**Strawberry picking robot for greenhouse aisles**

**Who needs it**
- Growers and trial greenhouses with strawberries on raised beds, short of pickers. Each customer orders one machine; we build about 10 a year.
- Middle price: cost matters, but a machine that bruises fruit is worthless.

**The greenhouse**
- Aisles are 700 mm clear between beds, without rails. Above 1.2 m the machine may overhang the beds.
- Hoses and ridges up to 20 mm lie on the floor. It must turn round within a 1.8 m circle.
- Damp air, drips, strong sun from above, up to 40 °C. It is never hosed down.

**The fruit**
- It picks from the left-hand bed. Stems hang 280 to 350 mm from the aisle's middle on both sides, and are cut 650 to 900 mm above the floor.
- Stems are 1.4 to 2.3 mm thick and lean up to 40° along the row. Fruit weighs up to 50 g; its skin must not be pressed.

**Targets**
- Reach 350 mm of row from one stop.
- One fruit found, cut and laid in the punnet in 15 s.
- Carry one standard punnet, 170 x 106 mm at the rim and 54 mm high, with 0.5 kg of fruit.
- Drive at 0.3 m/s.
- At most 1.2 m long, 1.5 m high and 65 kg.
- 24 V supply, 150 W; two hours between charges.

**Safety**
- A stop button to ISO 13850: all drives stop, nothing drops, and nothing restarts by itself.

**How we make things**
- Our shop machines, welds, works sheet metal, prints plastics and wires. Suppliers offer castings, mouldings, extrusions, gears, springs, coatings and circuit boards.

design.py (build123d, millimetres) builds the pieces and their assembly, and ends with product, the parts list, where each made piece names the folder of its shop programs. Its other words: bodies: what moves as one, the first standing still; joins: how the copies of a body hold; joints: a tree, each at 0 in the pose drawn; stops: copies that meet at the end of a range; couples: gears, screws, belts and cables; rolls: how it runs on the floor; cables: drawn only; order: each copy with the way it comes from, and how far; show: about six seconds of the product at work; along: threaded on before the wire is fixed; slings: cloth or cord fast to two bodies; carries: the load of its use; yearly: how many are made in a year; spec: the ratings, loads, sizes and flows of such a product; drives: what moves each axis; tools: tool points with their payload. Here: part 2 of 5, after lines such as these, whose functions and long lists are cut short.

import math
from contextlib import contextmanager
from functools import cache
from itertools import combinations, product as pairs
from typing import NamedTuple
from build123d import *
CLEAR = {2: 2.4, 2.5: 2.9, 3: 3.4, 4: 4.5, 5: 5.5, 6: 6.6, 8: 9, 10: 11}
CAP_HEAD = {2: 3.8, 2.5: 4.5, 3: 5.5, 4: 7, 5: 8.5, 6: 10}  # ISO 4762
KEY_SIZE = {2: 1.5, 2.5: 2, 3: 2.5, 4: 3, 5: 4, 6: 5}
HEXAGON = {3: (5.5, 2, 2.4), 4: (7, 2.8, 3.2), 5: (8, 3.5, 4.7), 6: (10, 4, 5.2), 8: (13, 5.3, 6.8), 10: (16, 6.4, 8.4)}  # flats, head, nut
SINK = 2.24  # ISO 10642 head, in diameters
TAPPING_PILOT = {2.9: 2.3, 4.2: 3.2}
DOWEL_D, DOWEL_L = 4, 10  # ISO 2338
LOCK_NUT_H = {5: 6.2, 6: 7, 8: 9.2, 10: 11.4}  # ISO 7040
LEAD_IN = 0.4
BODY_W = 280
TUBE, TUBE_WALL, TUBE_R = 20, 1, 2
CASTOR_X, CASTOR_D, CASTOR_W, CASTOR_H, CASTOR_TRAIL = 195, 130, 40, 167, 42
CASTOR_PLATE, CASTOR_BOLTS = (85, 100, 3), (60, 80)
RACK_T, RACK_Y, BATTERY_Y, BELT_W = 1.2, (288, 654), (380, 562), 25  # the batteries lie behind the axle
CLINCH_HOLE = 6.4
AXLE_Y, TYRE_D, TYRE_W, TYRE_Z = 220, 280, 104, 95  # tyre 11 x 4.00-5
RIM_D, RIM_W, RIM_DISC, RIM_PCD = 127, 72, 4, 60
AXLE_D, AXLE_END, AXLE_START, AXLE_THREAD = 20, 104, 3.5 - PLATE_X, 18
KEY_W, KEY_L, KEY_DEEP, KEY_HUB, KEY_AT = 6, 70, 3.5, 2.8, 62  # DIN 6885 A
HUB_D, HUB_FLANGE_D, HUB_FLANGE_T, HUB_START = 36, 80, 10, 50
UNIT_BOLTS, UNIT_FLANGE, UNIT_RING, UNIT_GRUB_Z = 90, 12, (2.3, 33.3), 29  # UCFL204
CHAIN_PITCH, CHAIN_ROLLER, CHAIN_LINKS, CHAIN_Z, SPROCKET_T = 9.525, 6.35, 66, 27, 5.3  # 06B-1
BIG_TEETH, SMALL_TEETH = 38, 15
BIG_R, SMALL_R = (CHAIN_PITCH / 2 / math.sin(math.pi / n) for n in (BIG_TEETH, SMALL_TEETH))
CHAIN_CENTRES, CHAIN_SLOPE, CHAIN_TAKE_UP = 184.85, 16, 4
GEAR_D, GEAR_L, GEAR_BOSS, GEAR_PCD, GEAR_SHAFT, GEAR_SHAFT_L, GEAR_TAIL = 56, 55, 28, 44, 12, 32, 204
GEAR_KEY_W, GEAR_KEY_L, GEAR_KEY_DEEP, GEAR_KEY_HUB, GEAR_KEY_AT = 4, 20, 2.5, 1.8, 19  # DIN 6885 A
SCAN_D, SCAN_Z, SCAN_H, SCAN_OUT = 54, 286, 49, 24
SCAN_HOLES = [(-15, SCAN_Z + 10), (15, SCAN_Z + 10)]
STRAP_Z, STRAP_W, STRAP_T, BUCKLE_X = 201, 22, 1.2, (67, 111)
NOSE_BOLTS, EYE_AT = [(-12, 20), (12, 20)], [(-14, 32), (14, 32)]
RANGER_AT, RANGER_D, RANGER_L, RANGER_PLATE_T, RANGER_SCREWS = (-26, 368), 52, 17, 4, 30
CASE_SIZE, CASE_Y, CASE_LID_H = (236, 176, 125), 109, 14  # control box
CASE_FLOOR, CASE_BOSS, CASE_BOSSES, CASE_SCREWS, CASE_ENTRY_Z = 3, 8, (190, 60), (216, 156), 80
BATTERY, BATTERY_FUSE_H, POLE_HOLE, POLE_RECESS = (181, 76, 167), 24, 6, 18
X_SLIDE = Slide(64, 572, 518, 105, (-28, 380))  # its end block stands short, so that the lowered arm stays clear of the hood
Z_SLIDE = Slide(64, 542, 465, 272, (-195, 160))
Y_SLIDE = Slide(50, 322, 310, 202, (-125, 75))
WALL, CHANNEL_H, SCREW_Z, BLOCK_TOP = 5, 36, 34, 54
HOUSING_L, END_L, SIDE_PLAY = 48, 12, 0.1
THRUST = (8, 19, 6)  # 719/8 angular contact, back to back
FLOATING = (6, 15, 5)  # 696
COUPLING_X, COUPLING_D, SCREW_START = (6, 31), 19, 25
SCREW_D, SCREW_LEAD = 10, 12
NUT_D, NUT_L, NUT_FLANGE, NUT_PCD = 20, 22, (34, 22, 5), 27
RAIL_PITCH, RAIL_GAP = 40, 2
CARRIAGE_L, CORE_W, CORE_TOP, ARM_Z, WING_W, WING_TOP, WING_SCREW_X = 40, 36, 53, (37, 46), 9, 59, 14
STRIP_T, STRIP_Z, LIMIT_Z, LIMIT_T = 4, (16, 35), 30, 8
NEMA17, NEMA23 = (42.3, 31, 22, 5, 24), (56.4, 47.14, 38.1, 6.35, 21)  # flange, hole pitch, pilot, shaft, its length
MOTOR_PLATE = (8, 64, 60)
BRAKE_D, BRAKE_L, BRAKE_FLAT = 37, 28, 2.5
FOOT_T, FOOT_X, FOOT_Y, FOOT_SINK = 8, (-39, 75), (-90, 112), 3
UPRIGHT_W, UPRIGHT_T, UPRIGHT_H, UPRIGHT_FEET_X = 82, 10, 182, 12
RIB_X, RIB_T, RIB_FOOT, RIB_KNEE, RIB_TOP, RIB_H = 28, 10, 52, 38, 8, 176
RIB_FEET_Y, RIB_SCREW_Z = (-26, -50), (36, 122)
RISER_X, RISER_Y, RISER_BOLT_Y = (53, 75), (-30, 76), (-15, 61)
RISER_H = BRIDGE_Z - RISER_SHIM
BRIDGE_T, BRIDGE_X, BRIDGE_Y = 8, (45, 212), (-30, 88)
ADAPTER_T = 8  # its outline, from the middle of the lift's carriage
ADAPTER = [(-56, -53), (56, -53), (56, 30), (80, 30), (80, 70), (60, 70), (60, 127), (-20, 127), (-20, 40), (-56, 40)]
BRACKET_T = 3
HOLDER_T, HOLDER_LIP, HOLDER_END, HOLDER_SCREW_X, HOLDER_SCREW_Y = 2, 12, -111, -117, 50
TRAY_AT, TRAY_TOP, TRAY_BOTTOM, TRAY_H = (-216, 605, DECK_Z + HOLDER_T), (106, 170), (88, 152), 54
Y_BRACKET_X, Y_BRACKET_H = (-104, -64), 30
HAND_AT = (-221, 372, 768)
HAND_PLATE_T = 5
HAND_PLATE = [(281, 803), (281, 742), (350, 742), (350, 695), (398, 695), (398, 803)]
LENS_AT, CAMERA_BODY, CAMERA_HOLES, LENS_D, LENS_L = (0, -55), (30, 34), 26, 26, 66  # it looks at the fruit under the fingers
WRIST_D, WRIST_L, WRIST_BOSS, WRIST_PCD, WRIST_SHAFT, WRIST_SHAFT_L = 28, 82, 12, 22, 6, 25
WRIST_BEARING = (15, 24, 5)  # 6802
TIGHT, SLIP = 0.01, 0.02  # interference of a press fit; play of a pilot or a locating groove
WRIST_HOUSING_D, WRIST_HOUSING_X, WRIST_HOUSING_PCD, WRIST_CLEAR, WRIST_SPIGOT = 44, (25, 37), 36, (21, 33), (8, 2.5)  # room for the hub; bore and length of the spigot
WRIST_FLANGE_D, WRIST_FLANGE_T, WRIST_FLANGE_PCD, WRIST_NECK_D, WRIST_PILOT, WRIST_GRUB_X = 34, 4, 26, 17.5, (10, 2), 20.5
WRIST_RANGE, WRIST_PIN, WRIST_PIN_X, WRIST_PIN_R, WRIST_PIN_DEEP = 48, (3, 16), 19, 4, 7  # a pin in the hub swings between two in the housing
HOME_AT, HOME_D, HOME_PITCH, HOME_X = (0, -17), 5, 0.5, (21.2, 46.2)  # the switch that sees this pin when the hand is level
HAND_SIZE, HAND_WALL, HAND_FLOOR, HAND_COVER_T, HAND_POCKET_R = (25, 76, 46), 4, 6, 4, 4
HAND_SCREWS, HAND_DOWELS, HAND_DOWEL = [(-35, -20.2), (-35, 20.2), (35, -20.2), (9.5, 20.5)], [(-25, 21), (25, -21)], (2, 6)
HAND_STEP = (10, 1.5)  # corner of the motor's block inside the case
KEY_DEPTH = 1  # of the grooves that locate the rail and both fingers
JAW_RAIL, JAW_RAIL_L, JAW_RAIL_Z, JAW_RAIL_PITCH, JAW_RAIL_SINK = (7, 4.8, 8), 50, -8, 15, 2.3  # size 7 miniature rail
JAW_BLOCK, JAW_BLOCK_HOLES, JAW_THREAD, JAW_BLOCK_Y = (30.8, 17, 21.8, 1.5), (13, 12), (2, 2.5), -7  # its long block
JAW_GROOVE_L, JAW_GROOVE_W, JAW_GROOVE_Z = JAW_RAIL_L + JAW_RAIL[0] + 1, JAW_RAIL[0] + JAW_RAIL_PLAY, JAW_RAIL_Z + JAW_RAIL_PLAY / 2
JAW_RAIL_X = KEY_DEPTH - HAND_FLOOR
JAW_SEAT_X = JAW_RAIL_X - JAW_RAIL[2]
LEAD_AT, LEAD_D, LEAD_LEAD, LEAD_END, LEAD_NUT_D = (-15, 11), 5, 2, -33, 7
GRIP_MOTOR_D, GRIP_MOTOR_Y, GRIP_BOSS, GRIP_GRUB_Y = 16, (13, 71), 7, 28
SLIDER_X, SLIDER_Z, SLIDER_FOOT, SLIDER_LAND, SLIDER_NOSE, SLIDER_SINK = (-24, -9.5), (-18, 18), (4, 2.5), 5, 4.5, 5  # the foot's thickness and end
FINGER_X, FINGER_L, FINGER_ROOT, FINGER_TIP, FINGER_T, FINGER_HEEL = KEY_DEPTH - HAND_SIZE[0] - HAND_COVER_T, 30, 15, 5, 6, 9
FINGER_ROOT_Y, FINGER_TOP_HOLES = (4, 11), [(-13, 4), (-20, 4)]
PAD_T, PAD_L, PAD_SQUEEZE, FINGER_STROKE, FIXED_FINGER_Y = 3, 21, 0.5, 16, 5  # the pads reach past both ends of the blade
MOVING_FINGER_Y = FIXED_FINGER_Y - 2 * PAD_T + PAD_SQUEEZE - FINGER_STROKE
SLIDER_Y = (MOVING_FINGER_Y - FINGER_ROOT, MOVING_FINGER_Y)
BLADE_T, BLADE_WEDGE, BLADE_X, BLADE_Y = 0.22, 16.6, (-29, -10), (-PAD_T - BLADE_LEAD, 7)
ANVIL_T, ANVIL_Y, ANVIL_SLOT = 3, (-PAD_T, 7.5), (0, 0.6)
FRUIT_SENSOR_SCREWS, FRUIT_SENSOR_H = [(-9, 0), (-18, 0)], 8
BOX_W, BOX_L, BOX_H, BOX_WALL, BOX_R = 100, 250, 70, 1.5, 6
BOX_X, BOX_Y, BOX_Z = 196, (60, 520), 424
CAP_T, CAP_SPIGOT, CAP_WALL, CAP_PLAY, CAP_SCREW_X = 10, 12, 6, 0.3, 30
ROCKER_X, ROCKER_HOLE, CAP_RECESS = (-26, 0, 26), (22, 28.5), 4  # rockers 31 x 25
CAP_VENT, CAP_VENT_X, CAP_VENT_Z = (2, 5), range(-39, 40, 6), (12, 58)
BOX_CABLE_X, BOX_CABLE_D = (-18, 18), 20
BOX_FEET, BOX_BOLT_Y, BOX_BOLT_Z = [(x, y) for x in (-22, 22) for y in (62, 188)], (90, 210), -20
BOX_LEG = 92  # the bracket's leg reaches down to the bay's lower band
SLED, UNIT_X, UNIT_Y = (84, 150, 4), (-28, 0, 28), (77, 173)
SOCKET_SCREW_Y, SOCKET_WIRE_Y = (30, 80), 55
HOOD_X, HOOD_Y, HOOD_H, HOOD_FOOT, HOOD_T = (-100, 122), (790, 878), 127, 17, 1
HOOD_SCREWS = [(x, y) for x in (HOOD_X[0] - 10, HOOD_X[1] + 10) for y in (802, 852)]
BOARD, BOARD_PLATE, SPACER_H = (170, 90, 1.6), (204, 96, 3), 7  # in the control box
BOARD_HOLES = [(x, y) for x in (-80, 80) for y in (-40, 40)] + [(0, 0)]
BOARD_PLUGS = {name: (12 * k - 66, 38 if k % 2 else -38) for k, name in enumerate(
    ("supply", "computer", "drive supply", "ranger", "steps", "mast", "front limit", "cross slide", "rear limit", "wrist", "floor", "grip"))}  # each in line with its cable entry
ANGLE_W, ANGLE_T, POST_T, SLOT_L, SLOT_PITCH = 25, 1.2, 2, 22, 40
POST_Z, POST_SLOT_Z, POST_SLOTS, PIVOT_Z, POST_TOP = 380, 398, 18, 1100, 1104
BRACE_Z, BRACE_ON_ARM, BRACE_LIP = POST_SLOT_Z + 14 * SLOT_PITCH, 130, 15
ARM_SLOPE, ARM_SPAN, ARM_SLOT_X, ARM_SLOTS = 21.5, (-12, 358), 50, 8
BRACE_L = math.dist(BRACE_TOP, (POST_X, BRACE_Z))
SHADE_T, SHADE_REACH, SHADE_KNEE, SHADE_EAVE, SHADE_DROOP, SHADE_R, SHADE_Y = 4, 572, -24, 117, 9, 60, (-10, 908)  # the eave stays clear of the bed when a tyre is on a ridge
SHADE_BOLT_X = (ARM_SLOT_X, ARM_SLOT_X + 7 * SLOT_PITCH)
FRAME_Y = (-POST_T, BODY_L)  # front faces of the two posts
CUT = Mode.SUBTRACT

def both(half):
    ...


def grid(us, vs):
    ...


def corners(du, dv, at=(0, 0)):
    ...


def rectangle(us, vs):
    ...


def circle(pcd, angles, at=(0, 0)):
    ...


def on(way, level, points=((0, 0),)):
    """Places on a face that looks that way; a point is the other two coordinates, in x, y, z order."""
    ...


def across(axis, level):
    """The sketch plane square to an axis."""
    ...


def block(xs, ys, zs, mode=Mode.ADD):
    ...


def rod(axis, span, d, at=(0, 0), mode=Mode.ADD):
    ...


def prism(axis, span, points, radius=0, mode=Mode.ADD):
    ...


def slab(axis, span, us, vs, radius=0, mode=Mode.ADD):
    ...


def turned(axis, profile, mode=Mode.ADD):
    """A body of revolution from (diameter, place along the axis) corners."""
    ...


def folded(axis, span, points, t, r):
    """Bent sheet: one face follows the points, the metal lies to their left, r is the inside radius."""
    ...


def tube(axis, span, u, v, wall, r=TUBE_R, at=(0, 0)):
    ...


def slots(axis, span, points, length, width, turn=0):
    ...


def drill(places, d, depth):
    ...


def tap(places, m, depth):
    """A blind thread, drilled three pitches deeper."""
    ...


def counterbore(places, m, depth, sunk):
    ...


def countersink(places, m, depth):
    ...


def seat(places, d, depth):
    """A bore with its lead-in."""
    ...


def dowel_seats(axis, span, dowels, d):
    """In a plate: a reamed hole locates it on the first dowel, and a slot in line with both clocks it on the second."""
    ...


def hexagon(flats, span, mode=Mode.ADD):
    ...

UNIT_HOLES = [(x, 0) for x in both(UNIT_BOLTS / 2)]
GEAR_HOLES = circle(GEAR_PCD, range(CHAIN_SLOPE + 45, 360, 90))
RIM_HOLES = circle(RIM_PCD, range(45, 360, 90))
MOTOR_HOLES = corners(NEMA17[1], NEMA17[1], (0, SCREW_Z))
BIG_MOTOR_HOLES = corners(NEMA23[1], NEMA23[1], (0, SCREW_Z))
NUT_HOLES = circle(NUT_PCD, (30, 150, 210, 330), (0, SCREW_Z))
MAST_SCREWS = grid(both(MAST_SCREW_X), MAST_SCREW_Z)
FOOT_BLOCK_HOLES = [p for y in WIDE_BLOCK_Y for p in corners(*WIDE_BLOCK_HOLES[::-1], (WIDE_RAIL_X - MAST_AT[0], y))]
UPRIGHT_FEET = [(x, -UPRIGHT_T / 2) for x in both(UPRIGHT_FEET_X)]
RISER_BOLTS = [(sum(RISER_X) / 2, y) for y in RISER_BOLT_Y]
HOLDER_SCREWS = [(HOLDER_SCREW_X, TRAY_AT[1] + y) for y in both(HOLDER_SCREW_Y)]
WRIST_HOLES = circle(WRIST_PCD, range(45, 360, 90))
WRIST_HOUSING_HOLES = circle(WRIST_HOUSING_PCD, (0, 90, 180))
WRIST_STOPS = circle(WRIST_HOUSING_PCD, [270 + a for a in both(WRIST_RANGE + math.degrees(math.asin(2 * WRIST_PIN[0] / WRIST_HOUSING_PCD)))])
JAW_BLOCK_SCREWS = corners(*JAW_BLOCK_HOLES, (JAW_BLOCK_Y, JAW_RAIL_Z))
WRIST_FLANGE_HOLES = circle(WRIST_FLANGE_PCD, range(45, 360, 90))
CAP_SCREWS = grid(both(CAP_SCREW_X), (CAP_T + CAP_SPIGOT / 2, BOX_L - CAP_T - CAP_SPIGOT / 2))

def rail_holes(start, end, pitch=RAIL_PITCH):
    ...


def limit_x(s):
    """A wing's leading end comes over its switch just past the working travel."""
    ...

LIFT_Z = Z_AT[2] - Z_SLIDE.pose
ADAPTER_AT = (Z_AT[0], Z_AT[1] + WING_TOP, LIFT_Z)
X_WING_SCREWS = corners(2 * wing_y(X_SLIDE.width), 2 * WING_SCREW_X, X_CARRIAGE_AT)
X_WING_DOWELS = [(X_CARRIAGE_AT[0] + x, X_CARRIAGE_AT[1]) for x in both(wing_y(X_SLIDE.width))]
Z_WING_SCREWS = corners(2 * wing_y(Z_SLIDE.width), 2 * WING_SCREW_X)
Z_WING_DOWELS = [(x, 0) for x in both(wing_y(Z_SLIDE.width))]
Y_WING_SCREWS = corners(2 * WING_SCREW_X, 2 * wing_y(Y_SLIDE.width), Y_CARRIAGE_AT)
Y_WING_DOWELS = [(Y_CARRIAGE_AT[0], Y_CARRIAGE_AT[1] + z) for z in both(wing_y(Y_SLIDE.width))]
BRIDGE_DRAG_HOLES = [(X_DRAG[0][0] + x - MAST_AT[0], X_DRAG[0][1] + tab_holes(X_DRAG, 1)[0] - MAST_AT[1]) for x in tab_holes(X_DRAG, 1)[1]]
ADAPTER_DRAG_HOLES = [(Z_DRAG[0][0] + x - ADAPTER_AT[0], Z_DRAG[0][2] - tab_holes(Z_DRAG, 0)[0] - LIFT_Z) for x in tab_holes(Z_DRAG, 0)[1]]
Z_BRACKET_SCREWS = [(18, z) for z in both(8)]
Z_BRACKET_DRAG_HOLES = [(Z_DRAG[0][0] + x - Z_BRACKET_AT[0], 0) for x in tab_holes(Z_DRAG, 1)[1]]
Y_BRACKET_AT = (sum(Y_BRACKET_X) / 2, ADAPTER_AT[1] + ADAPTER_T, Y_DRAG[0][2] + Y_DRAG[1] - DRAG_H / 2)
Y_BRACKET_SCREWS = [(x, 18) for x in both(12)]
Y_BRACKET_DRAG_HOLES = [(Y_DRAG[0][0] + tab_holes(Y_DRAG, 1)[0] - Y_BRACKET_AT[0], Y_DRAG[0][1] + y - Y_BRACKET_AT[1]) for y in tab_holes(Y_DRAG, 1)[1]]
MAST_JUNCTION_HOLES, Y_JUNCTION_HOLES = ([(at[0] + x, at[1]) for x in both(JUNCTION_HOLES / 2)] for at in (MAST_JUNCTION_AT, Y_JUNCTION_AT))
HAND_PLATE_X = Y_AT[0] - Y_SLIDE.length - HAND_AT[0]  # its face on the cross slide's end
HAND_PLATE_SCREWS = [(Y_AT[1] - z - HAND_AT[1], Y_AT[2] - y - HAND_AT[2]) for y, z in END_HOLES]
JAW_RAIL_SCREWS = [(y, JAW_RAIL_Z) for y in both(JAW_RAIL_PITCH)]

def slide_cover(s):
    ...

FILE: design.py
@cache
def make_x_cover():
    return slide_cover(X_SLIDE)


@cache
def make_z_cover():
    return slide_cover(Z_SLIDE)


@cache
def make_y_cover():
    return slide_cover(Y_SLIDE)


def switch_strip(s):
    first, last = limit_x(s)
    with BuildPart() as piece:
        slab("Y", (0, STRIP_T), (first - 16, min(last + 24, s.end + END_L)), STRIP_Z, 2)
        drill(on("-Y", 0, [(first, LIMIT_Z), (last, LIMIT_Z)]), CLEAR[3], STRIP_T)
    return piece.part


@cache
def make_x_switch_strip():
    return switch_strip(X_SLIDE)


@cache
def make_z_switch_strip():
    return switch_strip(Z_SLIDE)


@cache
def make_y_switch_strip():
    return switch_strip(Y_SLIDE)


@cache
def make_motor_plate():
    t, w, h = MOTOR_PLATE
    with BuildPart() as piece:
        block((-t, 0), both(w / 2), (SCREW_Z - h / 2, SCREW_Z + h / 2))
        drill(on("-X", -t, [(0, SCREW_Z)]), NEMA17[2], t)
        seat(on("-X", -t, [(0, SCREW_Z)]), NEMA23[2], 2)  # NEMA 23 pilot
        drill(on("-X", -t, MOTOR_HOLES), 3, t)
        drill(on("-X", -t, BIG_MOTOR_HOLES), 4, t)
    return piece.part


# ---------------------------------------------------------------- mast

@cache
def make_foot_plate():
    with BuildPart() as piece:
        slab("Z", (-FOOT_T, 0), FOOT_X, FOOT_Y, 2)
        slab("Z", (-FOOT_T, 0), (-24, 44), (8, 44), 8, CUT)  # drains the lift
        counterbore(on("+Z", 0, FOOT_BLOCK_HOLES), 3, FOOT_T, FOOT_SINK)
        countersink(on("-Z", -FOOT_T, UPRIGHT_FEET + grid(both(RIB_X), RIB_FEET_Y)), 5, FOOT_T)
        drill(on("+Z", 0, RISER_BOLTS), 5, FOOT_T)
        drill(on("+Z", 0, MAST_JUNCTION_HOLES), 3, FOOT_T)
    return piece.part


@cache
def make_upright():
    with BuildPart() as piece:
        block(both(UPRIGHT_W / 2), (-UPRIGHT_T, 0), (0, UPRIGHT_H))
        drill(on("+Y", 0, MAST_SCREWS), CLEAR[4], UPRIGHT_T)
        countersink(on("+Y", 0, grid(both(RIB_X), RIB_SCREW_Z)), 4, UPRIGHT_T)
        tap(on("-Z", 0, UPRIGHT_FEET), 5, 10)
    return piece.part


@cache
def make_rib():
    y = -UPRIGHT_T
    with BuildPart() as piece:
        prism("X", both(RIB_T / 2), [(y, 0), (y, RIB_H), (y - RIB_TOP, RIB_H), (y - RIB_FOOT, RIB_KNEE), (y - RIB_FOOT, 0)])
        tap(on("-Z", 0, [(0, v) for v in RIB_FEET_Y]), 5, 10)
        tap(on("+Y", y, [(0, z) for z in RIB_SCREW_Z]), 4, 12)
    return piece.part


@cache
def make_riser():
    with BuildPart() as piece:
        block(RISER_X, RISER_Y, (0, RISER_H))
        drill(on("+Z", RISER_H, RISER_BOLTS), CLEAR[5], RISER_H)
    return piece.part


@cache
def make_bridge():
    with BuildPart() as piece:
        slab("Z", (0, BRIDGE_T), BRIDGE_X, BRIDGE_Y, 2)
        drill(on("+Z", BRIDGE_T, RISER_BOLTS), CLEAR[5], BRIDGE_T)
        drill(on("+Z", BRIDGE_T, X_WING_SCREWS), CLEAR[4], BRIDGE_T)
        dowel_seats("Z", (0, BRIDGE_T), X_WING_DOWELS, DOWEL_D)
        drill(on("+Z", BRIDGE_T, BRIDGE_DRAG_HOLES), 3, BRIDGE_T)
    return piece.part


@cache
def make_adapter():
    bracket = [(Y_BRACKET_AT[0] - ADAPTER_AT[0] + x, Y_BRACKET_AT[2] - LIFT_Z + z) for x, z in Y_BRACKET_SCREWS]
    with BuildPart() as piece:
        prism("Y", (0, ADAPTER_T), ADAPTER, 5)
        countersink(on("+Y", ADAPTER_T, Z_WING_SCREWS), 4, ADAPTER_T)
        dowel_seats("Y", (0, ADAPTER_T), Z_WING_DOWELS, DOWEL_D)
        dowel_seats("Y", (0, ADAPTER_T), Y_WING_DOWELS, DOWEL_D)
        drill(on("+Y", ADAPTER_T, Y_WING_SCREWS + ADAPTER_DRAG_HOLES + bracket), 3, ADAPTER_T)
    return piece.part


@cache
def make_z_chain_bracket():
    with BuildPart() as piece:
        folded("Z", both(14), [(0, 26), (0, 0), (48, 0)], BRACKET_T, BRACKET_T)
        drill(on("-X", 0, Z_BRACKET_SCREWS), CLEAR[3], BRACKET_T)
        drill(on("-Y", 0, Z_BRACKET_DRAG_HOLES), 3, BRACKET_T)
    return piece.part


@cache
def make_y_chain_bracket():
    with BuildPart() as piece:
        folded("X", both((Y_BRACKET_X[1] - Y_BRACKET_X[0]) / 2), [(0, Y_BRACKET_H - BRACKET_T), (0, -BRACKET_T), (54, -BRACKET_T)], BRACKET_T, BRACKET_T)
        drill(on("-Y", 0, Y_BRACKET_SCREWS), CLEAR[3], BRACKET_T)
        drill(on("+Z", 0, Y_BRACKET_DRAG_HOLES), 3, BRACKET_T)
    return piece.part


@cache
def make_tray_holder():
    x, y, _ = TRAY_AT
    (left, right), half = (x + u for u in both(TRAY_BOTTOM[0] / 2)), TRAY_BOTTOM[1] / 2 + 5
    with BuildPart() as piece:
        folded("X", (left, right), [(y - half, HOLDER_LIP), (y - half, 0), (y + half, 0), (y + half, HOLDER_LIP)], HOLDER_T, HOLDER_T)
        slab("Z", (0, HOLDER_T), (x, HOLDER_END), (y - HOLDER_SCREW_Y - 20, y + HOLDER_SCREW_Y + 20), 5)  # lies on the deck
        drill(on("-Z", 0, HOLDER_SCREWS), CLEAR[4], HOLDER_T)
        slab("Z", (0, HOLDER_T), (x - 26, x + 26), (y - 52, y + 52), 8, CUT)  # takes the tray's foot
    return piece.part


# ---------------------------------------------------------------- wrist and hand

@cache
def make_hand_plate():
    face = HAND_PLATE_X - HAND_PLATE_T
    with BuildPart() as piece:
        prism("X", (face, HAND_PLATE_X), [(y - HAND_AT[1], z - HAND_AT[2]) for y, z in HAND_PLATE], 4)
        drill(on("-X", face), WRIST_BOSS, HAND_PLATE_T)
        drill(on("-X", face, [LENS_AT]), LENS_D + 1, HAND_PLATE_T)
        countersink(on("-X", face, WRIST_HOLES), 3, HAND_PLATE_T)
        drill(on("-X", face, HAND_PLATE_SCREWS + corners(CAMERA_HOLES, CAMERA_HOLES, LENS_AT)), CLEAR[3], HAND_PLATE_T)
        drill(on("-X", face, WRIST_HOUSING_HOLES), 3, HAND_PLATE_T)
        drill(on("-X", face, [HOME_AT]), CLEAR[HOME_D], HAND_PLATE_T)
    return piece.part


def wrist_housing_profiles():
    """Its outside from the front to the rim, its spigot from the tip to the rim, and its bore."""
    (a, b), (room, floor), (way, rise), c = WRIST_HOUSING_X, WRIST_CLEAR, WRIST_SPIGOT, LEAD_IN
    bore, step, spigot = WRIST_BEARING[1] - TIGHT, a + WRIST_BEARING[2], WRIST_BOSS - SLIP  # the spigot shares the plate's reamed hole with the motor's boss
    return ([(WRIST_HOUSING_D - 2 * c, a), (WRIST_HOUSING_D, a + c), (WRIST_HOUSING_D, b)],
            [(spigot - 2 * c, b + rise), (spigot, b + rise - c), (spigot, b)],
            [(bore + 2 * c, a), (bore, a + c), (bore, step), (room, step), (room, floor), (way, floor), (way, b + rise)])


@cache
def make_wrist_housing():
    (a, b), (outside, spigot, bore) = WRIST_HOUSING_X, wrist_housing_profiles()
    with BuildPart() as piece:
        turned("X", outside + spigot[::-1] + bore[::-1])
        drill(on("-X", a, WRIST_HOUSING_HOLES), CLEAR[3], b - a)
        drill(on("-X", a, WRIST_STOPS), WRIST_PIN[0], WRIST_PIN_DEEP)
        drill(on("-X", a, [HOME_AT]), HOME_D, b - a)
    return piece.part


@cache
def make_wrist_hub():
    (pilot, rise), journal, c = WRIST_PILOT, WRIST_BEARING[0], LEAD_IN
    shoulder, end = WRIST_HOUSING_X[0], WRIST_HOUSING_X[0] + WRIST_BEARING[2] + 1
    with BuildPart() as piece:
        turned("X", [(WRIST_SHAFT, -rise), (pilot - 0.05 - 2 * c, -rise), (pilot - 0.05, c - rise), (pilot - 0.05, 0), (WRIST_FLANGE_D, 0), (WRIST_FLANGE_D, WRIST_FLANGE_T), (WRIST_NECK_D, WRIST_FLANGE_T),
                     (WRIST_NECK_D, shoulder), (journal, shoulder), (journal, end - c), (journal - 2 * c, end), (WRIST_SHAFT + 2 * c, end), (WRIST_SHAFT, end - c)])
        drill(on("+X", WRIST_FLANGE_T, WRIST_FLANGE_HOLES), CLEAR[3], WRIST_FLANGE_T)
        drill(on("+Z", WRIST_NECK_D / 2, [(WRIST_GRUB_X, 0)]), 4, WRIST_NECK_D / 2)
        drill(on("-Z", -WRIST_NECK_D / 2, [(WRIST_PIN_X, 0)]), WRIST_PIN[0], WRIST_NECK_D / 2)
    return piece.part


def hand_pocket():
    y, z = HAND_SIZE[1] / 2 - HAND_WALL, HAND_SIZE[2] / 2 - HAND_WALL
    return [(-y, -z), (y, -z), (y, HAND_STEP[1]), HAND_STEP, (HAND_STEP[0], z), (-y, z)]


@cache
def make_hand_case():
    depth, y, z = HAND_SIZE[0], HAND_SIZE[1] / 2, HAND_SIZE[2] / 2
    with BuildPart() as piece:
        slab("X", (-depth, 0), both(y), both(z), 2)
        prism("X", (-depth, -HAND_FLOOR), hand_pocket(), HAND_POCKET_R, CUT)
        slots("X", (-HAND_FLOOR, JAW_RAIL_X), [(0, JAW_GROOVE_Z)], JAW_GROOVE_L, JAW_GROOVE_W)
        seat(on("+X", 0), WRIST_PILOT[0], WRIST_PILOT[1] + 1)
        drill(on("+X", 0, WRIST_FLANGE_HOLES), 3, HAND_FLOOR)
        drill(on("+X", 0, JAW_RAIL_SCREWS), 2, HAND_FLOOR)
        tap(on("-X", -depth, HAND_SCREWS), 2, 6)
        drill(on("-X", -depth, HAND_DOWELS), HAND_DOWEL[0], HAND_DOWEL[1] / 2)
        drill(on("+Y", y, [LEAD_AT]), GRIP_BOSS + 1, y - HAND_STEP[0])
        seat(on("+Y", y, [LEAD_AT]), GRIP_MOTOR_D, y - GRIP_MOTOR_Y[0])  # the cut draws the motor against its floor
        drill(on("+X", 0, [(GRIP_GRUB_Y, LEAD_AT[1])]), 3, -LEAD_AT[0])
        drill(on("-Z", -z, FRUIT_SENSOR_SCREWS), 2.5, HAND_WALL)
    return piece.part


@cache
def make_hand_cover():
    xs, ys = (-HAND_SIZE[0] - HAND_COVER_T, -HAND_SIZE[0]), both(HAND_SIZE[1] / 2)
    with BuildPart() as piece:
        slab("X", xs, ys, both(HAND_SIZE[2] / 2), 2)
        slab("X", xs, (SLIDER_Y[0], SLIDER_Y[1] + FINGER_STROKE), both(SLIDER_NOSE + 0.6), 0.5, CUT)  # its ends stop the slider, so the foam alone sets the grip
        block((xs[0], FINGER_X), ys, both((FINGER_T + SLIP) / 2), CUT)
        drill(on("-X", xs[0], HAND_SCREWS), CLEAR[2], HAND_COVER_T)
        dowel_seats("X", xs, HAND_DOWELS, HAND_DOWEL[0])
        countersink(on("+X", xs[1], [(FIXED_FINGER_Y + y, 0) for y in FINGER_ROOT_Y]), 3, HAND_COVER_T)
    return piece.part


@cache
def make_slider():
    (thick, end), back, lip = SLIDER_FOOT, SLIDER_X[1], JAW_RAIL_Z - JAW_BLOCK[1] / 2
    with BuildPart() as piece:
        block(SLIDER_X, SLIDER_Y, SLIDER_Z)
        block((JAW_SEAT_X - thick, back), (SLIDER_Y[1], end), (SLIDER_Z[0], lip + JAW_BLOCK[1]))
        block((FINGER_X - KEY_DEPTH, SLIDER_X[0]), SLIDER_Y, both(SLIDER_NOSE))
        block((FINGER_X - KEY_DEPTH, FINGER_X), SLIDER_Y, both((FINGER_T + SLIP) / 2), CUT)
        block((JAW_SEAT_X, back), (SLIDER_Y[0], end), (lip, SLIDER_LAND), CUT)  # its lip lies against the rail block
        drill(on("-Y", SLIDER_Y[0], [LEAD_AT]), LEAD_NUT_D, FINGER_ROOT)
        drill(on("+X", JAW_SEAT_X, JAW_BLOCK_SCREWS), CLEAR[2], thick)
        counterbore(on("+X", JAW_SEAT_X, [(MOVING_FINGER_Y - y, 0) for y in FINGER_ROOT_Y]), 3, JAW_SEAT_X - FINGER_X, SLIDER_SINK)
    return piece.part


@cache
def make_finger():
    with BuildPart() as piece:
        prism("Z", both(FINGER_T / 2), [(0, 0), (0, FINGER_ROOT), (-FINGER_HEEL, FINGER_ROOT), (-FINGER_L, FINGER_TIP), (-FINGER_L, 0)])
        fillet(piece.edges().filter_by(Axis.Z).group_by(Axis.X)[0].sort_by(Axis.Y)[-1], 4)  # spares the fruit beside it
        tap(on("+X", 0, [(y, 0) for y in FINGER_ROOT_Y]), 3, 7)
        drill(on("+Z", FINGER_T / 2, FINGER_TOP_HOLES), 2, FINGER_T)
    return piece.part


@cache
def make_anvil():
    with BuildPart() as piece:
        block(BLADE_X, ANVIL_Y, (0, ANVIL_T))
        block(BLADE_X, (ANVIL_Y[0], ANVIL_SLOT[0]), (0, ANVIL_SLOT[1]), CUT)  # the blade enters here
        drill(on("-Z", 0, FINGER_TOP_HOLES), CLEAR[2], ANVIL_T)
    return piece.part


@cache
def make_finger_pad():
    with BuildPart() as piece:
        slab("Y", (-PAD_T, 0), (-FINGER_L, PAD_L - FINGER_L), both(FINGER_T / 2 - 0.3), 0.5)
    return piece.part


# ---------------------------------------------------------------- boxes, hood and board

@cache
def make_box_sleeve():
    with BuildPart() as piece:
        tube("Y", (CAP_T, BOX_L - CAP_T), BOX_W, BOX_H, BOX_WALL, BOX_R, (0, BOX_H / 2))
        drill(on("+Z", BOX_H, CAP_SCREWS), CLEAR[3], BOX_WALL)
        drill(on("+Z", BOX_H, [(0, y) for y in SOCKET_SCREW_Y]), TAPPING_PILOT[2.9], BOX_WALL)
        drill(on("+Z", BOX_H, [(0, SOCKET_WIRE_Y)]), 11, BOX_WALL)
        drill(on("-Z", 0, BOX_FEET), CLEAR[4], BOX_WALL)
    return piece.part


def box_cap():
    """A bezel with a sunk panel and a spigot that enters the sleeve; its face lies on y = 0."""
    def frame(inset):
        return both(BOX_W / 2 - inset), (inset, BOX_H - inset)
    slab("Y", (0, CAP_T), *frame(0), BOX_R)
    slab("Y", (CAP_T, CAP_T + CAP_SPIGOT), *frame(BOX_WALL + CAP_PLAY), BOX_R - BOX_WALL)
    slab("Y", (0, CAP_RECESS), *frame(CAP_WALL), 3, CUT)
    slab("Y", (CAP_RECESS + 2, CAP_T + CAP_SPIGOT), *frame(BOX_WALL + CAP_WALL), 3, CUT)
    drill(on("+Z", BOX_H - BOX_WALL, [(x, CAP_T + CAP_SPIGOT / 2) for x in both(CAP_SCREW_X)]), TAPPING_PILOT[2.9], CAP_WALL)


@cache
def make_switch_cap():
    with BuildPart() as piece:
        box_cap()
        for x in ROCKER_X:
            block((x - ROCKER_HOLE[0] / 2, x + ROCKER_HOLE[0] / 2), (0, CAP_T), ((BOX_H - ROCKER_HOLE[1]) / 2, (BOX_H + ROCKER_HOLE[1]) / 2), CUT)
        slots("Y", (0, CAP_T), grid(CAP_VENT_X, CAP_VENT_Z), CAP_VENT[1], CAP_VENT[0], 90)
    return piece.part


@cache
def make_cable_cap():
    with BuildPart() as piece:
        box_cap()
        drill(on("-Y", 0, [(x, BOX_H / 2) for x in BOX_CABLE_X]), BOX_CABLE_D, CAP_T)
    return piece.part


@cache
def make_box_sled():
    with BuildPart() as piece:
        slab("Z", (0, SLED[2]), both(SLED[0] / 2), ((BOX_L - SLED[1]) / 2, (BOX_L + SLED[1]) / 2), 4)
        slab("Z", (0, SLED[2]), both(SLED[0] / 2 - 10), (UNIT_Y[0] + 16, UNIT_Y[1] - 16), 6, CUT)
        drill(on("+Z", SLED[2], BOX_FEET), 4, SLED[2])
        drill(on("+Z", SLED[2], grid(UNIT_X, UNIT_Y)), 3, SLED[2])
    return piece.part


@cache
def make_box_bracket():
    wall = BODY_W / 2 - BOX_X
    with BuildPart() as piece:
        folded("Y", (BOX_FEET[0][1] - 12, BOX_BOLT_Y[1] + 12), [(BOX_FEET[-1][0] + 12, 0), (wall, 0), (wall, -BOX_LEG)], BRACKET_T, BRACKET_T)
        slab("X", (wall, wall + BRACKET_T), (BOX_FEET[0][1] + 2, BOX_BOLT_Y[1] - 20), (14 - BOX_LEG, BOX_BOLT_Z - 12), 8, CUT)
        slab("Z", (-BRACKET_T, 0), (wall + 20, BOX_FEET[-1][0]), (BOX_FEET[0][1] + 14, BOX_FEET[-1][1] - 14), 8, CUT)
        drill(on("+Z", 0, BOX_FEET), CLEAR[4], BRACKET_T)
        drill(on("-X", wall, [(y, BOX_BOLT_Z) for y in BOX_BOLT_Y]), CLEAR[5], BRACKET_T)
    return piece.part

@cache
def make_hood():
    left, right = HOOD_X
    with BuildPart() as piece:
        folded("Y", HOOD_Y, [(left - HOOD_FOOT, 0), (left + HOOD_T, 0), (left + HOOD_T, HOOD_H - HOOD_T), (right - HOOD_T, HOOD_H - HOOD_T), (right - HOOD_T, 0), (right + HOOD_FOOT, 0)], HOOD_T, HOOD_T)
        folded("X", (left + 5, right - 5), [(HOOD_Y[0] + 10, HOOD_H), (HOOD_Y[0] - 5, HOOD_H), (HOOD_Y[0] - 5, HOOD_H - 16)], HOOD_T, HOOD_T)  # drip lip
        drill(on("-Z", 0, HOOD_SCREWS), CLEAR[4], HOOD_T)
    return piece.part


@cache
def make_board_plate():
    w, l, t = BOARD_PLATE
    with BuildPart() as piece:
        slab("Z", (0, t), both(w / 2), both(l / 2), 5)
        for side in (-1, 1):
            slab("Z", (0, t), sorted((side * 10, side * 72)), both(34), 8, CUT)
        drill(on("+Z", t, corners(*CASE_BOSSES)), CLEAR[4], t)
        drill(on("+Z", t, BOARD_HOLES), 3, t)
    return piece.part


@cache
def make_motion_board():
    with BuildPart() as piece:
        block(both(BOARD[0] / 2), both(BOARD[1] / 2), (0, BOARD[2]))
        drill(on("-Z", 0, BOARD_HOLES), 3.2, BOARD[2])
    return piece.part


# ---------------------------------------------------------------- sunshade

@cache
def make_post():
    half, top, pivot = ANGLE_W / 2, POST_TOP - POST_Z, PIVOT_Z - POST_Z
    heights = [POST_SLOT_Z - POST_Z + k * SLOT_PITCH for k in range(POST_SLOTS)]
    with BuildPart() as piece:
        folded("Z", (0, top), [(-half, 0), (half, 0), (half, ANGLE_W)], POST_T, POST_T)
        prism("Y", (0, POST_T), [(-half, top), (half - 5, top), (-half, top + (ANGLE_W - 5) * math.tan(math.radians(ARM_SLOPE)))])  # follows the arm
        slots("Y", (0, POST_T), [(0, z) for z in heights], SLOT_L, CLEAR[6], 90)
        slots("X", (half - POST_T, half), [(half, z) for z in heights], SLOT_L, CLEAR[6], 90)
        drill(on("-Y", 0, [(0, pivot)]), CLEAR[6], POST_T)
    return piece.part


@cache
def make_shade_arm():
    half = ANGLE_W / 2
    along = [-ARM_SLOT_X - k * SLOT_PITCH for k in range(ARM_SLOTS)]
    with BuildPart() as piece:
        folded("X", (-ARM_SPAN[1], -ARM_SPAN[0]), [(ANGLE_W, half), (0, half), (0, -half)], ANGLE_T, ANGLE_T)
        slots("Y", (0, ANGLE_T), [(x, 0) for x in along], SLOT_L, CLEAR[6])
        slots("Z", (half - ANGLE_T, half), [(x, half) for x in along], SLOT_L, CLEAR[6])
        drill(on("-Y", 0), CLEAR[6], ANGLE_T)
    return piece.part


@cache
def make_brace():
    half = ANGLE_W / 2
    with BuildPart() as piece:  # its lip looks away from post and arm
        folded("X", (2 - half, BRACE_L + half - 2), [(ANGLE_T, -half), (ANGLE_T, half), (ANGLE_T - BRACE_LIP, half)], ANGLE_T, ANGLE_T)
        fillet(piece.edges().filter_by(Axis.Y).group_by(Axis.Z)[0], 10)  # clears the shade
        slots("Y", (0, ANGLE_T), [(BRACE_L / 2 + k * SLOT_PITCH, 0) for k in range(-2, 3)], SLOT_L, CLEAR[6])
        drill(on("-Y", 0, [(0, 0), (BRACE_L, 0)]), CLEAR[6], ANGLE_T)
    return piece.part


SHADE_BOLTS = grid([-x for x in SHADE_BOLT_X], [y - ANGLE_T + ANGLE_W / 2 for y in FRAME_Y])


@cache
def make_shade():
    eave = (SHADE_EAVE * math.cos(math.radians(SHADE_DROOP)) - SHADE_KNEE, -SHADE_EAVE * math.sin(math.radians(SHADE_DROOP)))
    with BuildPart() as piece:  # a stock board, flutes along the cart, creased and punched as it is fitted; drawn solid
        folded("Y", SHADE_Y, [(-SHADE_REACH, 0), (-SHADE_KNEE, 0), eave], SHADE_T, SHADE_R)
        drill(on("+Z", SHADE_T, SHADE_BOLTS), 12, SHADE_T)  # wide, for the sheet's growth in the sun
    return piece.part


# ---------------------------------------------------------------- standard parts

def shank(m, length, top=0):
    tip = min(0.12 * m, 0.6)
    return [(m, top), (m, tip - length), (m - 2 * tip, -length), (0, -length)]


@cache
def cap_screw(m, length):
    head = CAP_HEAD[m]
    with BuildPart() as piece:
        turned("Z", [(0, m), (0.9 * head, m), (head, 0.9 * m), (head, 0), *shank(m, length)])
        hexagon(KEY_SIZE[m], (0.45 * m, m), CUT)
    return piece.part


@cache
def button_screw(m, length):
    head, rise = min(1.9 * m, 10.5), 0.55 * m
    with BuildPart() as piece:
        turned("Z", [(0, rise), (0.5 * head, rise), (0.75 * head, 0.7 * rise), (0.92 * head, 0.38 * rise), (head, 0.15 * rise), (head, 0), *shank(m, length)])
        hexagon(0.62 * m, (0.15 * m, rise), CUT)
    return piece.part


@cache
def sunk_screw(m, length):
    with BuildPart() as piece:
        turned("Z", [(0, 0), (SINK * m, 0), *shank(m, length, -0.62 * m)])
        hexagon(0.62 * m, (-0.44 * m, 0), CUT)
    return piece.part


@cache
def hex_bolt(m, length):
    flats, head, _ = HEXAGON[m]
    with BuildPart() as piece:
        turned("Z", [(0, 0), *shank(m, length)])
        hexagon(flats, (0, head))
    return piece.part


@cache
def set_screw(m, length):
    with BuildPart() as piece:
        turned("Z", [(0, 0), *shank(m, length)])
        hexagon(m / 2, (-1.95, 0), CUT)
    return piece.part


@cache
def tapping_screw(d, length):
    head, rise = 1.9 * d, 0.83 * d
    with BuildPart() as piece:
        turned("Z", [(0, rise), (0.65 * head, rise), (head, 0.58 * rise), (head, 0), (d, 0), (d, 0.8 * d - length), (0.2 * d, -length), (0, -length)])
        for xs, ys in ((both(0.5 * d), both(0.1 * d)), (both(0.1 * d), both(0.5 * d))):
            block(xs, ys, (0.46 * rise, rise), CUT)
    return piece.part


@cache
def nut(m, height=None):
    with BuildPart() as piece:
        hexagon(HEXAGON[m][0], (0, height or HEXAGON[m][2]))
        rod("Z", (0, HEXAGON[m][2]), m, mode=CUT)
    return piece.part


@cache
def nylon_nut(m):
    flats, _, height = HEXAGON[m]
    with BuildPart() as piece:
        hexagon(flats, (0, height))
        turned("Z", [(0, height), (0.94 * flats, height), (0.8 * flats, LOCK_NUT_H[m]), (0, LOCK_NUT_H[m])])
        rod("Z", (0, LOCK_NUT_H[m]), m, mode=CUT)
    return piece.part


@cache
def ring(bore, outside, width):
    with BuildPart() as piece:
        turned("Z", [(bore, 0), (outside, 0), (outside, width), (bore, width)])
    return piece.part


def race(size):
    return size[0] + 0.32 * (size[1] - size[0])


def inner_ring(size):
    return ring(size[0], race(size), size[2])


def outer_ring(size):
    return ring(race(size) + 0.2, size[1], size[2])


@cache
def pin(d, length):
    with BuildPart() as piece:
        rod("Z", (0, length), d)
        chamfer(piece.edges().filter_by(GeomType.CIRCLE), d / 10)
    return piece.part


@cache
def make_clinch_nut():
    with BuildPart() as piece:
        turned("Z", [(5, -0.9), (CLINCH_HOLE, -0.9), (CLINCH_HOLE, 0), (8.7, 0), (8.7, 2), (5, 2)])
    return piece.part


@cache
def make_spacer():
    with BuildPart() as piece:
        hexagon(5.5, (0, SPACER_H))
        rod("Z", (0, SPACER_H), 3.2, mode=CUT)
    return piece.part


@cache
def parallel_key(width, length, floor, at):
    with BuildPart() as piece:
        with BuildSketch(across("X", floor)):
            with Locations((0, at)):
                SlotOverall(length, width, rotation=90)
        extrude(amount=width)
    return piece.part


# ---------------------------------------------------------------- bought units of the cart

@cache
def make_tyre():
    bead, crown, half, lugs = RIM_D / 2, TYRE_D / 2, TYRE_W / 2, 40
    with BuildPart() as piece:
        with BuildSketch(Plane.XZ):
            with BuildLine():
                for side in (-1, 1):
                    Polyline((bead, 0), (bead, side * RIM_W / 2), (bead + 9, side * RIM_W / 2))
                    ThreePointArc((bead + 9, side * RIM_W / 2), (crown - 34, side * half), (crown - 9, side * (half - 7)))
                ThreePointArc((crown - 9, 7 - half), (crown, 0), (crown - 9, half - 7))
            make_face()
            with Locations(((bead + crown) / 2 + 1, 0)):
                RectangleRounded(crown - bead - 20, RIM_W - 4, 20, mode=CUT)  # the air
            with Locations(*[(crown, z) for z in (-20, -7, 7, 20)]):
                Rectangle(9, 3, mode=CUT)  # tread grooves
        revolve(axis=Axis.Z)
        with Locations(*[Rot(0, 0, 360 * (k + side / 4) / lugs) * Pos(crown - 3, 0, side * 38) * Rot(side * 28, 0, 0) for k in range(lugs) for side in (-1, 1)]):
            Box(13, 4, 32, mode=CUT)  # shoulder lugs
    return piece.part


@cache
def make_rim():
    half, disc = RIM_W / 2, RIM_DISC / 2
    side = [(RIM_D - 22, disc), (RIM_D - 4, 14), (RIM_D - 4, half + 2), (RIM_D + 16, half + 2), (RIM_D + 16, half), (RIM_D, half)]
    with BuildPart() as piece:
        turned("Z", [(HUB_D + 0.2, disc), *side, *[(d, -z) for d, z in side[::-1]], (HUB_D + 0.2, -disc)])
        drill(on("+Z", disc, RIM_HOLES), CLEAR[8], RIM_DISC)
    return piece.part


@cache
def make_bearing_unit_housing():
    with BuildPart() as piece:
        prism("Z", (0, UNIT_FLANGE), [(-68, 0), (0, -32), (68, 0), (0, 32)], 11)
        turned("Z", [(0, 0), (60, 0), (60, UNIT_FLANGE), (55, 25.5), (0, 25.5)])
        rod("Z", (0, 25.5), 28.4, mode=CUT)
        rod("Z", (23, 25.5), 44, mode=CUT)
        drill(on("-Z", 0, UNIT_HOLES), 12, UNIT_FLANGE)
    return piece.part


@cache
def make_bearing_unit_ring():
    with BuildPart() as piece:
        turned("Z", rectangle((AXLE_D, 28.2), UNIT_RING))
        rod("Y", (0, 15), 6, (0, UNIT_GRUB_Z), CUT)
    return piece.part


def sprocket(teeth, radius, hub, span, bore):
    """A 06B sprocket: its teeth lie about z = 0, and a gap points along +x."""
    tips, seat_r = radius + 2, CHAIN_ROLLER / 2 + 0.05
    with BuildSketch(Plane.XY.offset(-SPROCKET_T / 2)) as wheel:
        Circle(tips)
        with PolarLocations(radius, teeth):
            Circle(seat_r, mode=CUT)
            Polygon((-1, -seat_r + 0.2), (3, -4.3), (3, 4.3), (-1, seat_r - 0.2), align=None, mode=CUT)
    extrude(wheel.sketch, amount=SPROCKET_T)
    rod("Z", span, hub)
    rod("Z", (-30, 30), bore, mode=CUT)


@cache
def make_axle_sprocket():
    with BuildPart() as piece:
        sprocket(BIG_TEETH, BIG_R, 40, (0, HUB_START - CHAIN_Z), AXLE_D)
        block((0, AXLE_D / 2 + KEY_HUB), both(KEY_W / 2), (-30, 30), CUT)
        rod("Y", (0, 20), 6, (0, 9), CUT)
        drill(on("+Z", 3, circle(72, range(0, 360, 60))), 22, 6)
    return piece.part


@cache
def make_motor_sprocket():
    with BuildPart() as piece:
        sprocket(SMALL_TEETH, SMALL_R, 30, (-18, 0), GEAR_SHAFT)
        block((0, GEAR_SHAFT / 2 + GEAR_KEY_HUB), both(GEAR_KEY_W / 2), (-30, 30), CUT)
        rod("Y", (0, 15), 5, (0, -11), CUT)
    return piece.part


def chain_pins():
    """The chain's pins, the axle at the origin and the motor on +x; and the angles of a roller on each sprocket."""
    lean = math.asin((BIG_R - SMALL_R) / CHAIN_CENTRES)
    run, wrap = CHAIN_CENTRES * math.cos(lean) / CHAIN_PITCH, SMALL_TEETH * (0.5 - lean / math.pi)
    start, motor, pins = 90 - math.degrees(lean), Vector(CHAIN_CENTRES, 0), []
    spoke = lambda r, angle: Vector(r, 0).rotate(Axis.Z, angle)
    for k in range(CHAIN_LINKS):
        if k < run:
            pins.append(spoke(BIG_R, start) + spoke(k * CHAIN_PITCH, start - 90))
        elif k < run + wrap:
            pins.append(motor + spoke(SMALL_R, start - (k - run) * 360 / SMALL_TEETH))
        elif k < 2 * run + wrap:
            pins.append(motor + spoke(SMALL_R, -start) + spoke((k - run - wrap) * CHAIN_PITCH, -start - 90))
        else:
            pins.append(spoke(BIG_R, start + (CHAIN_LINKS - k) * 360 / BIG_TEETH))
    return pins, start, start - (math.ceil(run) - run) * 360 / SMALL_TEETH


@cache
def make_roller_chain():
    pins = chain_pins()[0]
    links = [Location((p + q) / 2, (0, 0, math.degrees(math.atan2(q.Y - p.Y, q.X - p.X)))) for p, q in zip(pins, pins[1:] + pins[:1])]
    with BuildPart() as piece:
        for which, z in ((0, 2.9), (0, -4.2), (1, 4.2), (1, -5.5)):
            with BuildSketch(Plane.XY.offset(z)):
                with Locations(*links[which::2]):
                    SlotOverall(CHAIN_PITCH + 8.2 - 0.6 * which, 8.2 - 0.6 * which)
            extrude(amount=1.3)
        with Locations(*pins):
            Cylinder(CHAIN_ROLLER / 2, 5.8)
    return piece.part


@cache
def make_wheel_gearbox():
    with BuildPart() as piece:
        turned("Z", [(0, -GEAR_L), (GEAR_D, -GEAR_L), (GEAR_D, 0), (GEAR_BOSS, 0), (GEAR_BOSS, 4), (GEAR_SHAFT + 0.2, 4), (GEAR_SHAFT + 0.2, -10), (0, -10)])
        drill(on("+Z", 0, GEAR_HOLES), 5, 10)
    return piece.part


@cache
def make_wheel_motor():
    can, brake = -GEAR_TAIL + 37, -GEAR_TAIL + 15
    with BuildPart() as piece:  # flange, can, brake and encoder
        turned("Z", [(0, -GEAR_L), (GEAR_D + 4, -GEAR_L), (GEAR_D + 4, -GEAR_L - 4), (54, -GEAR_L - 4), (54, can), (48, can), (48, brake), (34, brake), (34, -GEAR_TAIL), (0, -GEAR_TAIL)])
        slab("Z", (brake + 8, brake + 12), (20, 60), both(6), 3)  # lever that frees the brake for towing
    return piece.part


@cache
def make_wheel_motor_shaft():
    with BuildPart() as piece:
        rod("Z", (-10, GEAR_SHAFT_L), GEAR_SHAFT)
        slots("X", (GEAR_SHAFT / 2 - GEAR_KEY_DEEP, GEAR_SHAFT / 2), [(0, GEAR_KEY_AT)], GEAR_KEY_L, GEAR_KEY_W, 90)
    return piece.part


CASTOR_AXLE = (CASTOR_TRAIL, CASTOR_D / 2 - CASTOR_H)


@cache
def make_castor_plate():
    w, l, t = CASTOR_PLATE
    with BuildPart() as piece:
        slab("Z", (-t, 0), both(w / 2), both(l / 2), 8)
        turned("Z", [(0, -t), (50, -t), (60, -8), (12, -8), (12, -17.2), (20, -17.2), (16, -20), (0, -20)])
        drill(on("+Z", 0, corners(*CASTOR_BOLTS)), CLEAR[8], t)
    return piece.part


@cache
def make_castor_fork():
    y, z = CASTOR_AXLE
    half = CASTOR_W / 2 + 4
    with BuildPart() as piece:
        prism("X", both(half + 3), [(-30, -14), (28, -14), (y + 16, z - 12), (y - 14, z - 16)], 6)
        block(both(half), (-60, 80), (-CASTOR_H, -17), CUT)
        turned("Z", [(0, -14), (64, -14), (60, -8.2), (0, -8.2)])
        rod("Z", (-20, 0), 12.2, mode=CUT)
        rod("X", both(half + 3), 10, CASTOR_AXLE)
        for side in (-1, 1):
            rod("X", (side * (half + 3), side * (half + 9)), 17, CASTOR_AXLE)
    return piece.part


@cache
def make_castor_wheel():
    half = CASTOR_W / 2
    with BuildPart() as piece:
        rod("X", both(half), CASTOR_D)
        fillet(piece.edges().filter_by(GeomType.CIRCLE), 12)
        drill(on("+X", half) + on("-X", -half), 0.62 * CASTOR_D, 10)
        rod("X", both(half + 3.8), 24)
        rod("X", both(half + 4), 10.2, mode=CUT)
    return piece.part


@cache
def make_control_box():
    w, l, h = CASE_SIZE
    top = h - CASE_LID_H
    with BuildPart() as piece:
        slab("Z", (0, top), both(w / 2 - 1.5), both(l / 2 - 1.5), 5)
        for zs in ((3, 60), (h - 30, h - 26)):  # band and rim
            slab("Z", zs, both(w / 2), both(l / 2), 5)
        slab("Z", (CASE_FLOOR, top), both(w / 2 - 4), both(l / 2 - 4), 3, CUT)
        for places, rise in ((corners(*CASE_SCREWS), top), (corners(*CASE_BOSSES), CASE_BOSS)):
            for at in places:
                rod("Z", (0, rise), 13, at)
            drill(on("+Z", rise, places), 4, 7)
        drill(on("+Y", l / 2, [(x, CASE_ENTRY_Z) for x, _ in BOARD_PLUGS.values()]), 6.5, 4)  # split rubber cable entries
    return piece.part


@cache
def make_control_box_lid():
    w, l, h = CASE_SIZE
    with BuildPart() as piece:
        slab("Z", (h - CASE_LID_H, h), both(w / 2), both(l / 2), 5)
        slab("Z", (h - CASE_LID_H, h - 3), both(w / 2 - 4), both(l / 2 - 4), 3, CUT)
        for at in corners(*CASE_SCREWS):
            rod("Z", (h - CASE_LID_H, h), 13, at)
        drill(on("+Z", h, corners(*CASE_SCREWS)), CLEAR[4], CASE_LID_H)
    return piece.part


TERMINALS = [(x, 22) for x in both(78)]


@cache
def make_battery():
    w, l, h = BATTERY
    with BuildPart() as piece:
        slab("Z", (0, h), both(w / 2), both(l / 2), 3)
        for x, y in TERMINALS:
            block((x - 14, x + 14), (y - 16, y + 16), (h - POLE_RECESS, h), CUT)
            block((x - 6, x + 6), (y - 1, y + 1), (h - POLE_RECESS, h - 1))
            drill(on("+Y", y + 1, [(x, h - 1 - POLE_HOLE)]), CLEAR[5], 2)
    return piece.part


@cache
def make_battery_fuse():
    with BuildPart() as piece:  # the tab's top lies on z = 0
        block(both(6), (1, 2.5), (-11, 6))
        slab("Z", (6, BATTERY_FUSE_H), both(16), both(8), 2)  # two fuses under one cover
        drill(on("+Y", 2.5, [(0, -POLE_HOLE)]), CLEAR[5], 1.5)
    return piece.part


@cache
def make_battery_belt():
    x, top = BATTERY[2] / 2, RACK_T + BATTERY[1]
    with BuildPart() as piece:
        slab("Y", both(BELT_W / 2), both(x + STRAP_T), (-STRAP_T, top + STRAP_T), STRAP_T)
        block(both(x), both(BELT_W / 2), (0, top), CUT)
    return piece.part


@cache
def make_strap():
    x, box_x, back = BODY_W / 2, CASE_SIZE[0] / 2, CASE_Y + CASE_SIZE[1] / 2
    def loop(t):
        return [(-x - t, -t), (x + t, -t), (x + t, TUBE), (box_x + t, back + t), (-box_x - t, back + t), (-x - t, TUBE)]
    with BuildPart() as piece:
        prism("Z", (0, STRAP_W), loop(STRAP_T), TUBE_R + STRAP_T)
        prism("Z", (0, STRAP_W), loop(0), TUBE_R, CUT)
    return piece.part


@cache
def make_buckle():
    with BuildPart() as piece:
        slab("Y", (-6, 3), BUCKLE_X, (-4, STRAP_W + 4), 5)
        block(BUCKLE_X, (-STRAP_T, 0), (0, STRAP_W), CUT)
        block((BUCKLE_X[1] - 13, BUCKLE_X[1] - 7), (-6, 3), (0, STRAP_W), CUT)
        for z in (-4, STRAP_W + 2):
            block((BUCKLE_X[0] + 10, BUCKLE_X[0] + 24), (-6, 3), (z, z + 2), CUT)
    return piece.part


def scanner_drum(zs, d):
    """A length of the scanner's D-shaped drum, whose back lies on y = 0."""
    rod("Z", zs, d, (0, -SCAN_OUT))
    block(both(d / 2), (-SCAN_OUT, 0), zs)
    block(both(d), (0, d), zs, CUT)


@cache
def make_scanner():
    with BuildPart() as piece:
        scanner_drum((0, SCAN_H - 9), SCAN_D - 3)
        drill(on("+Y", 0, [(x, z - SCAN_Z) for x, z in SCAN_HOLES]), 3, 7)
    return piece.part


@cache
def make_scanner_cap():
    with BuildPart() as piece:
        scanner_drum((SCAN_H - 9, SCAN_H), SCAN_D)
        chamfer(piece.edges().group_by(Axis.Z)[-1], 1.5)
    return piece.part


@cache
def make_scanner_guard():
    with BuildPart() as piece:
        rod("Z", (14, 21), SCAN_D + 4, (0, -SCAN_OUT))
        rod("Z", (14, 21), SCAN_D - 3, (0, -SCAN_OUT), CUT)
        block(both(SCAN_D), (-SCAN_OUT, SCAN_D), (14, 21), CUT)
    return piece.part


@cache
def make_tow_eye():
    (left, _), (right, _) = EYE_AT
    with BuildPart() as piece:
        with BuildLine() as path:
            FilletPolyline((left, 0), (left, -42), (right, -42), (right, 0), radius=right - 2)
        with BuildSketch(Plane((left, 0, 0), z_dir=(0, -1, 0))):
            Circle(2.5)
        sweep(path=path.wire())
        drill(on("+Y", 0, [(left, 0), (right, 0)]), 3, 8)
    return piece.part


@cache
def make_floor_sensor():
    with BuildPart() as piece:
        slab("Z", (-18, 0), both(14), (-14, 8), 3)
        drill(on("+Z", 0, [(x, 0) for x in both(8)]), 3, 8)
        drill(on("-Z", -18, [(x, -3) for x in both(6)]), 8, 1)
    return piece.part


@cache
def make_ranger():
    with BuildPart() as piece:
        turned("Y", [(0, 0), (RANGER_D, 0), (RANGER_D, 3 - RANGER_L), (RANGER_D - 6, -RANGER_L), (30, -RANGER_L), (28, 4 - RANGER_L), (0, 4 - RANGER_L)])
        drill(on("+Y", 0, [(x, 0) for x in both(RANGER_SCREWS / 2)]), 3, 7)
    return piece.part


@cache
def make_ranger_face():
    with BuildPart() as piece:
        turned("Y", [(0, 4 - RANGER_L), (27, 4 - RANGER_L), (22, 1 - RANGER_L), (8, -RANGER_L), (0, -RANGER_L)])
    return piece.part


# ---------------------------------------------------------------- bought units of the arm

def rail_bar(size, xs, play=0, mode=Mode.ADD):
    w, h = size[0] / 2 + play, size[1]
    waist = w - 0.12 * h
    side = [(w, 0), (w, 0.45 * h), (waist, 0.58 * h), (waist, 0.68 * h), (w, 0.8 * h), (w, h + play)]
    prism("X", xs, side + [(-y, z) for y, z in side[::-1]], mode=mode)


@cache
def profile_rail(size, xs, m, sunk=4.5, pitch=RAIL_PITCH):
    with BuildPart() as piece:
        rail_bar(size, xs)
        counterbore(on("+Z", size[1], [(x, 0) for x in rail_holes(*xs, pitch)]), m, size[1], sunk)
    return piece.part


@cache
def rail_block(size, outline, holes, thread):
    (l, w, steel, under), top = outline, size[2]
    with BuildPart() as piece:
        block(both(steel / 2), both(w / 2), (under, top))
        block(both(l / 2), both(w / 2 - 0.5), (under, top - 0.6))  # end caps with wipers
        rail_bar(size, both(l / 2), 0.15, CUT)
        drill(on("+Z", top, corners(*holes)), *thread)
    return piece.part


@cache
def ball_screw(s, tail):
    journal, drive, far = THRUST[0], FLOATING[0], s.end + FLOATING[2] + tail
    with BuildPart() as piece:
        turned("X", [(0, SCREW_START), (drive, SCREW_START), (drive, COUPLING_X[1]), (journal, COUPLING_X[1]), (journal, HOUSING_L), (SCREW_D, HOUSING_L), (SCREW_D, s.end),
                     (drive, s.end), (drive, far - LEAD_IN), (drive - 2 * LEAD_IN, far), (0, far)])
        if far > s.end + END_L:
            block((s.end + END_L, far), both(drive), (BRAKE_FLAT, drive), CUT)  # drives the brake's disc
    return piece.part


@cache
def make_ball_nut():
    d, flats, t = NUT_FLANGE
    face = CARRIAGE_L / 2
    with BuildPart() as piece:
        rod("X", (face, face + t), d, (0, SCREW_Z))
        block((face, face + t), both(d), (SCREW_Z - flats / 2, SCREW_Z + flats / 2), Mode.INTERSECT)
        rod("X", (face - NUT_L, face), NUT_D - SLIP, (0, SCREW_Z))
        rod("X", (face - NUT_L, face + t), SCREW_D, (0, SCREW_Z), CUT)
        drill(on("-X", face, NUT_HOLES), CLEAR[3], t)
    return piece.part


@cache
def coupling(bore):
    (a, b), hub, relief = COUPLING_X, 7, 8
    with BuildPart() as piece:
        turned("X", [(bore, a), (COUPLING_D, a), (COUPLING_D, a + hub), (COUPLING_D - 4, a + hub), (COUPLING_D - 4, b - hub), (COUPLING_D, b - hub), (COUPLING_D, b),
                     (FLOATING[0], b), (FLOATING[0], b - hub), (relief, b - hub), (relief, a + hub), (bore, a + hub)])
    return piece.part
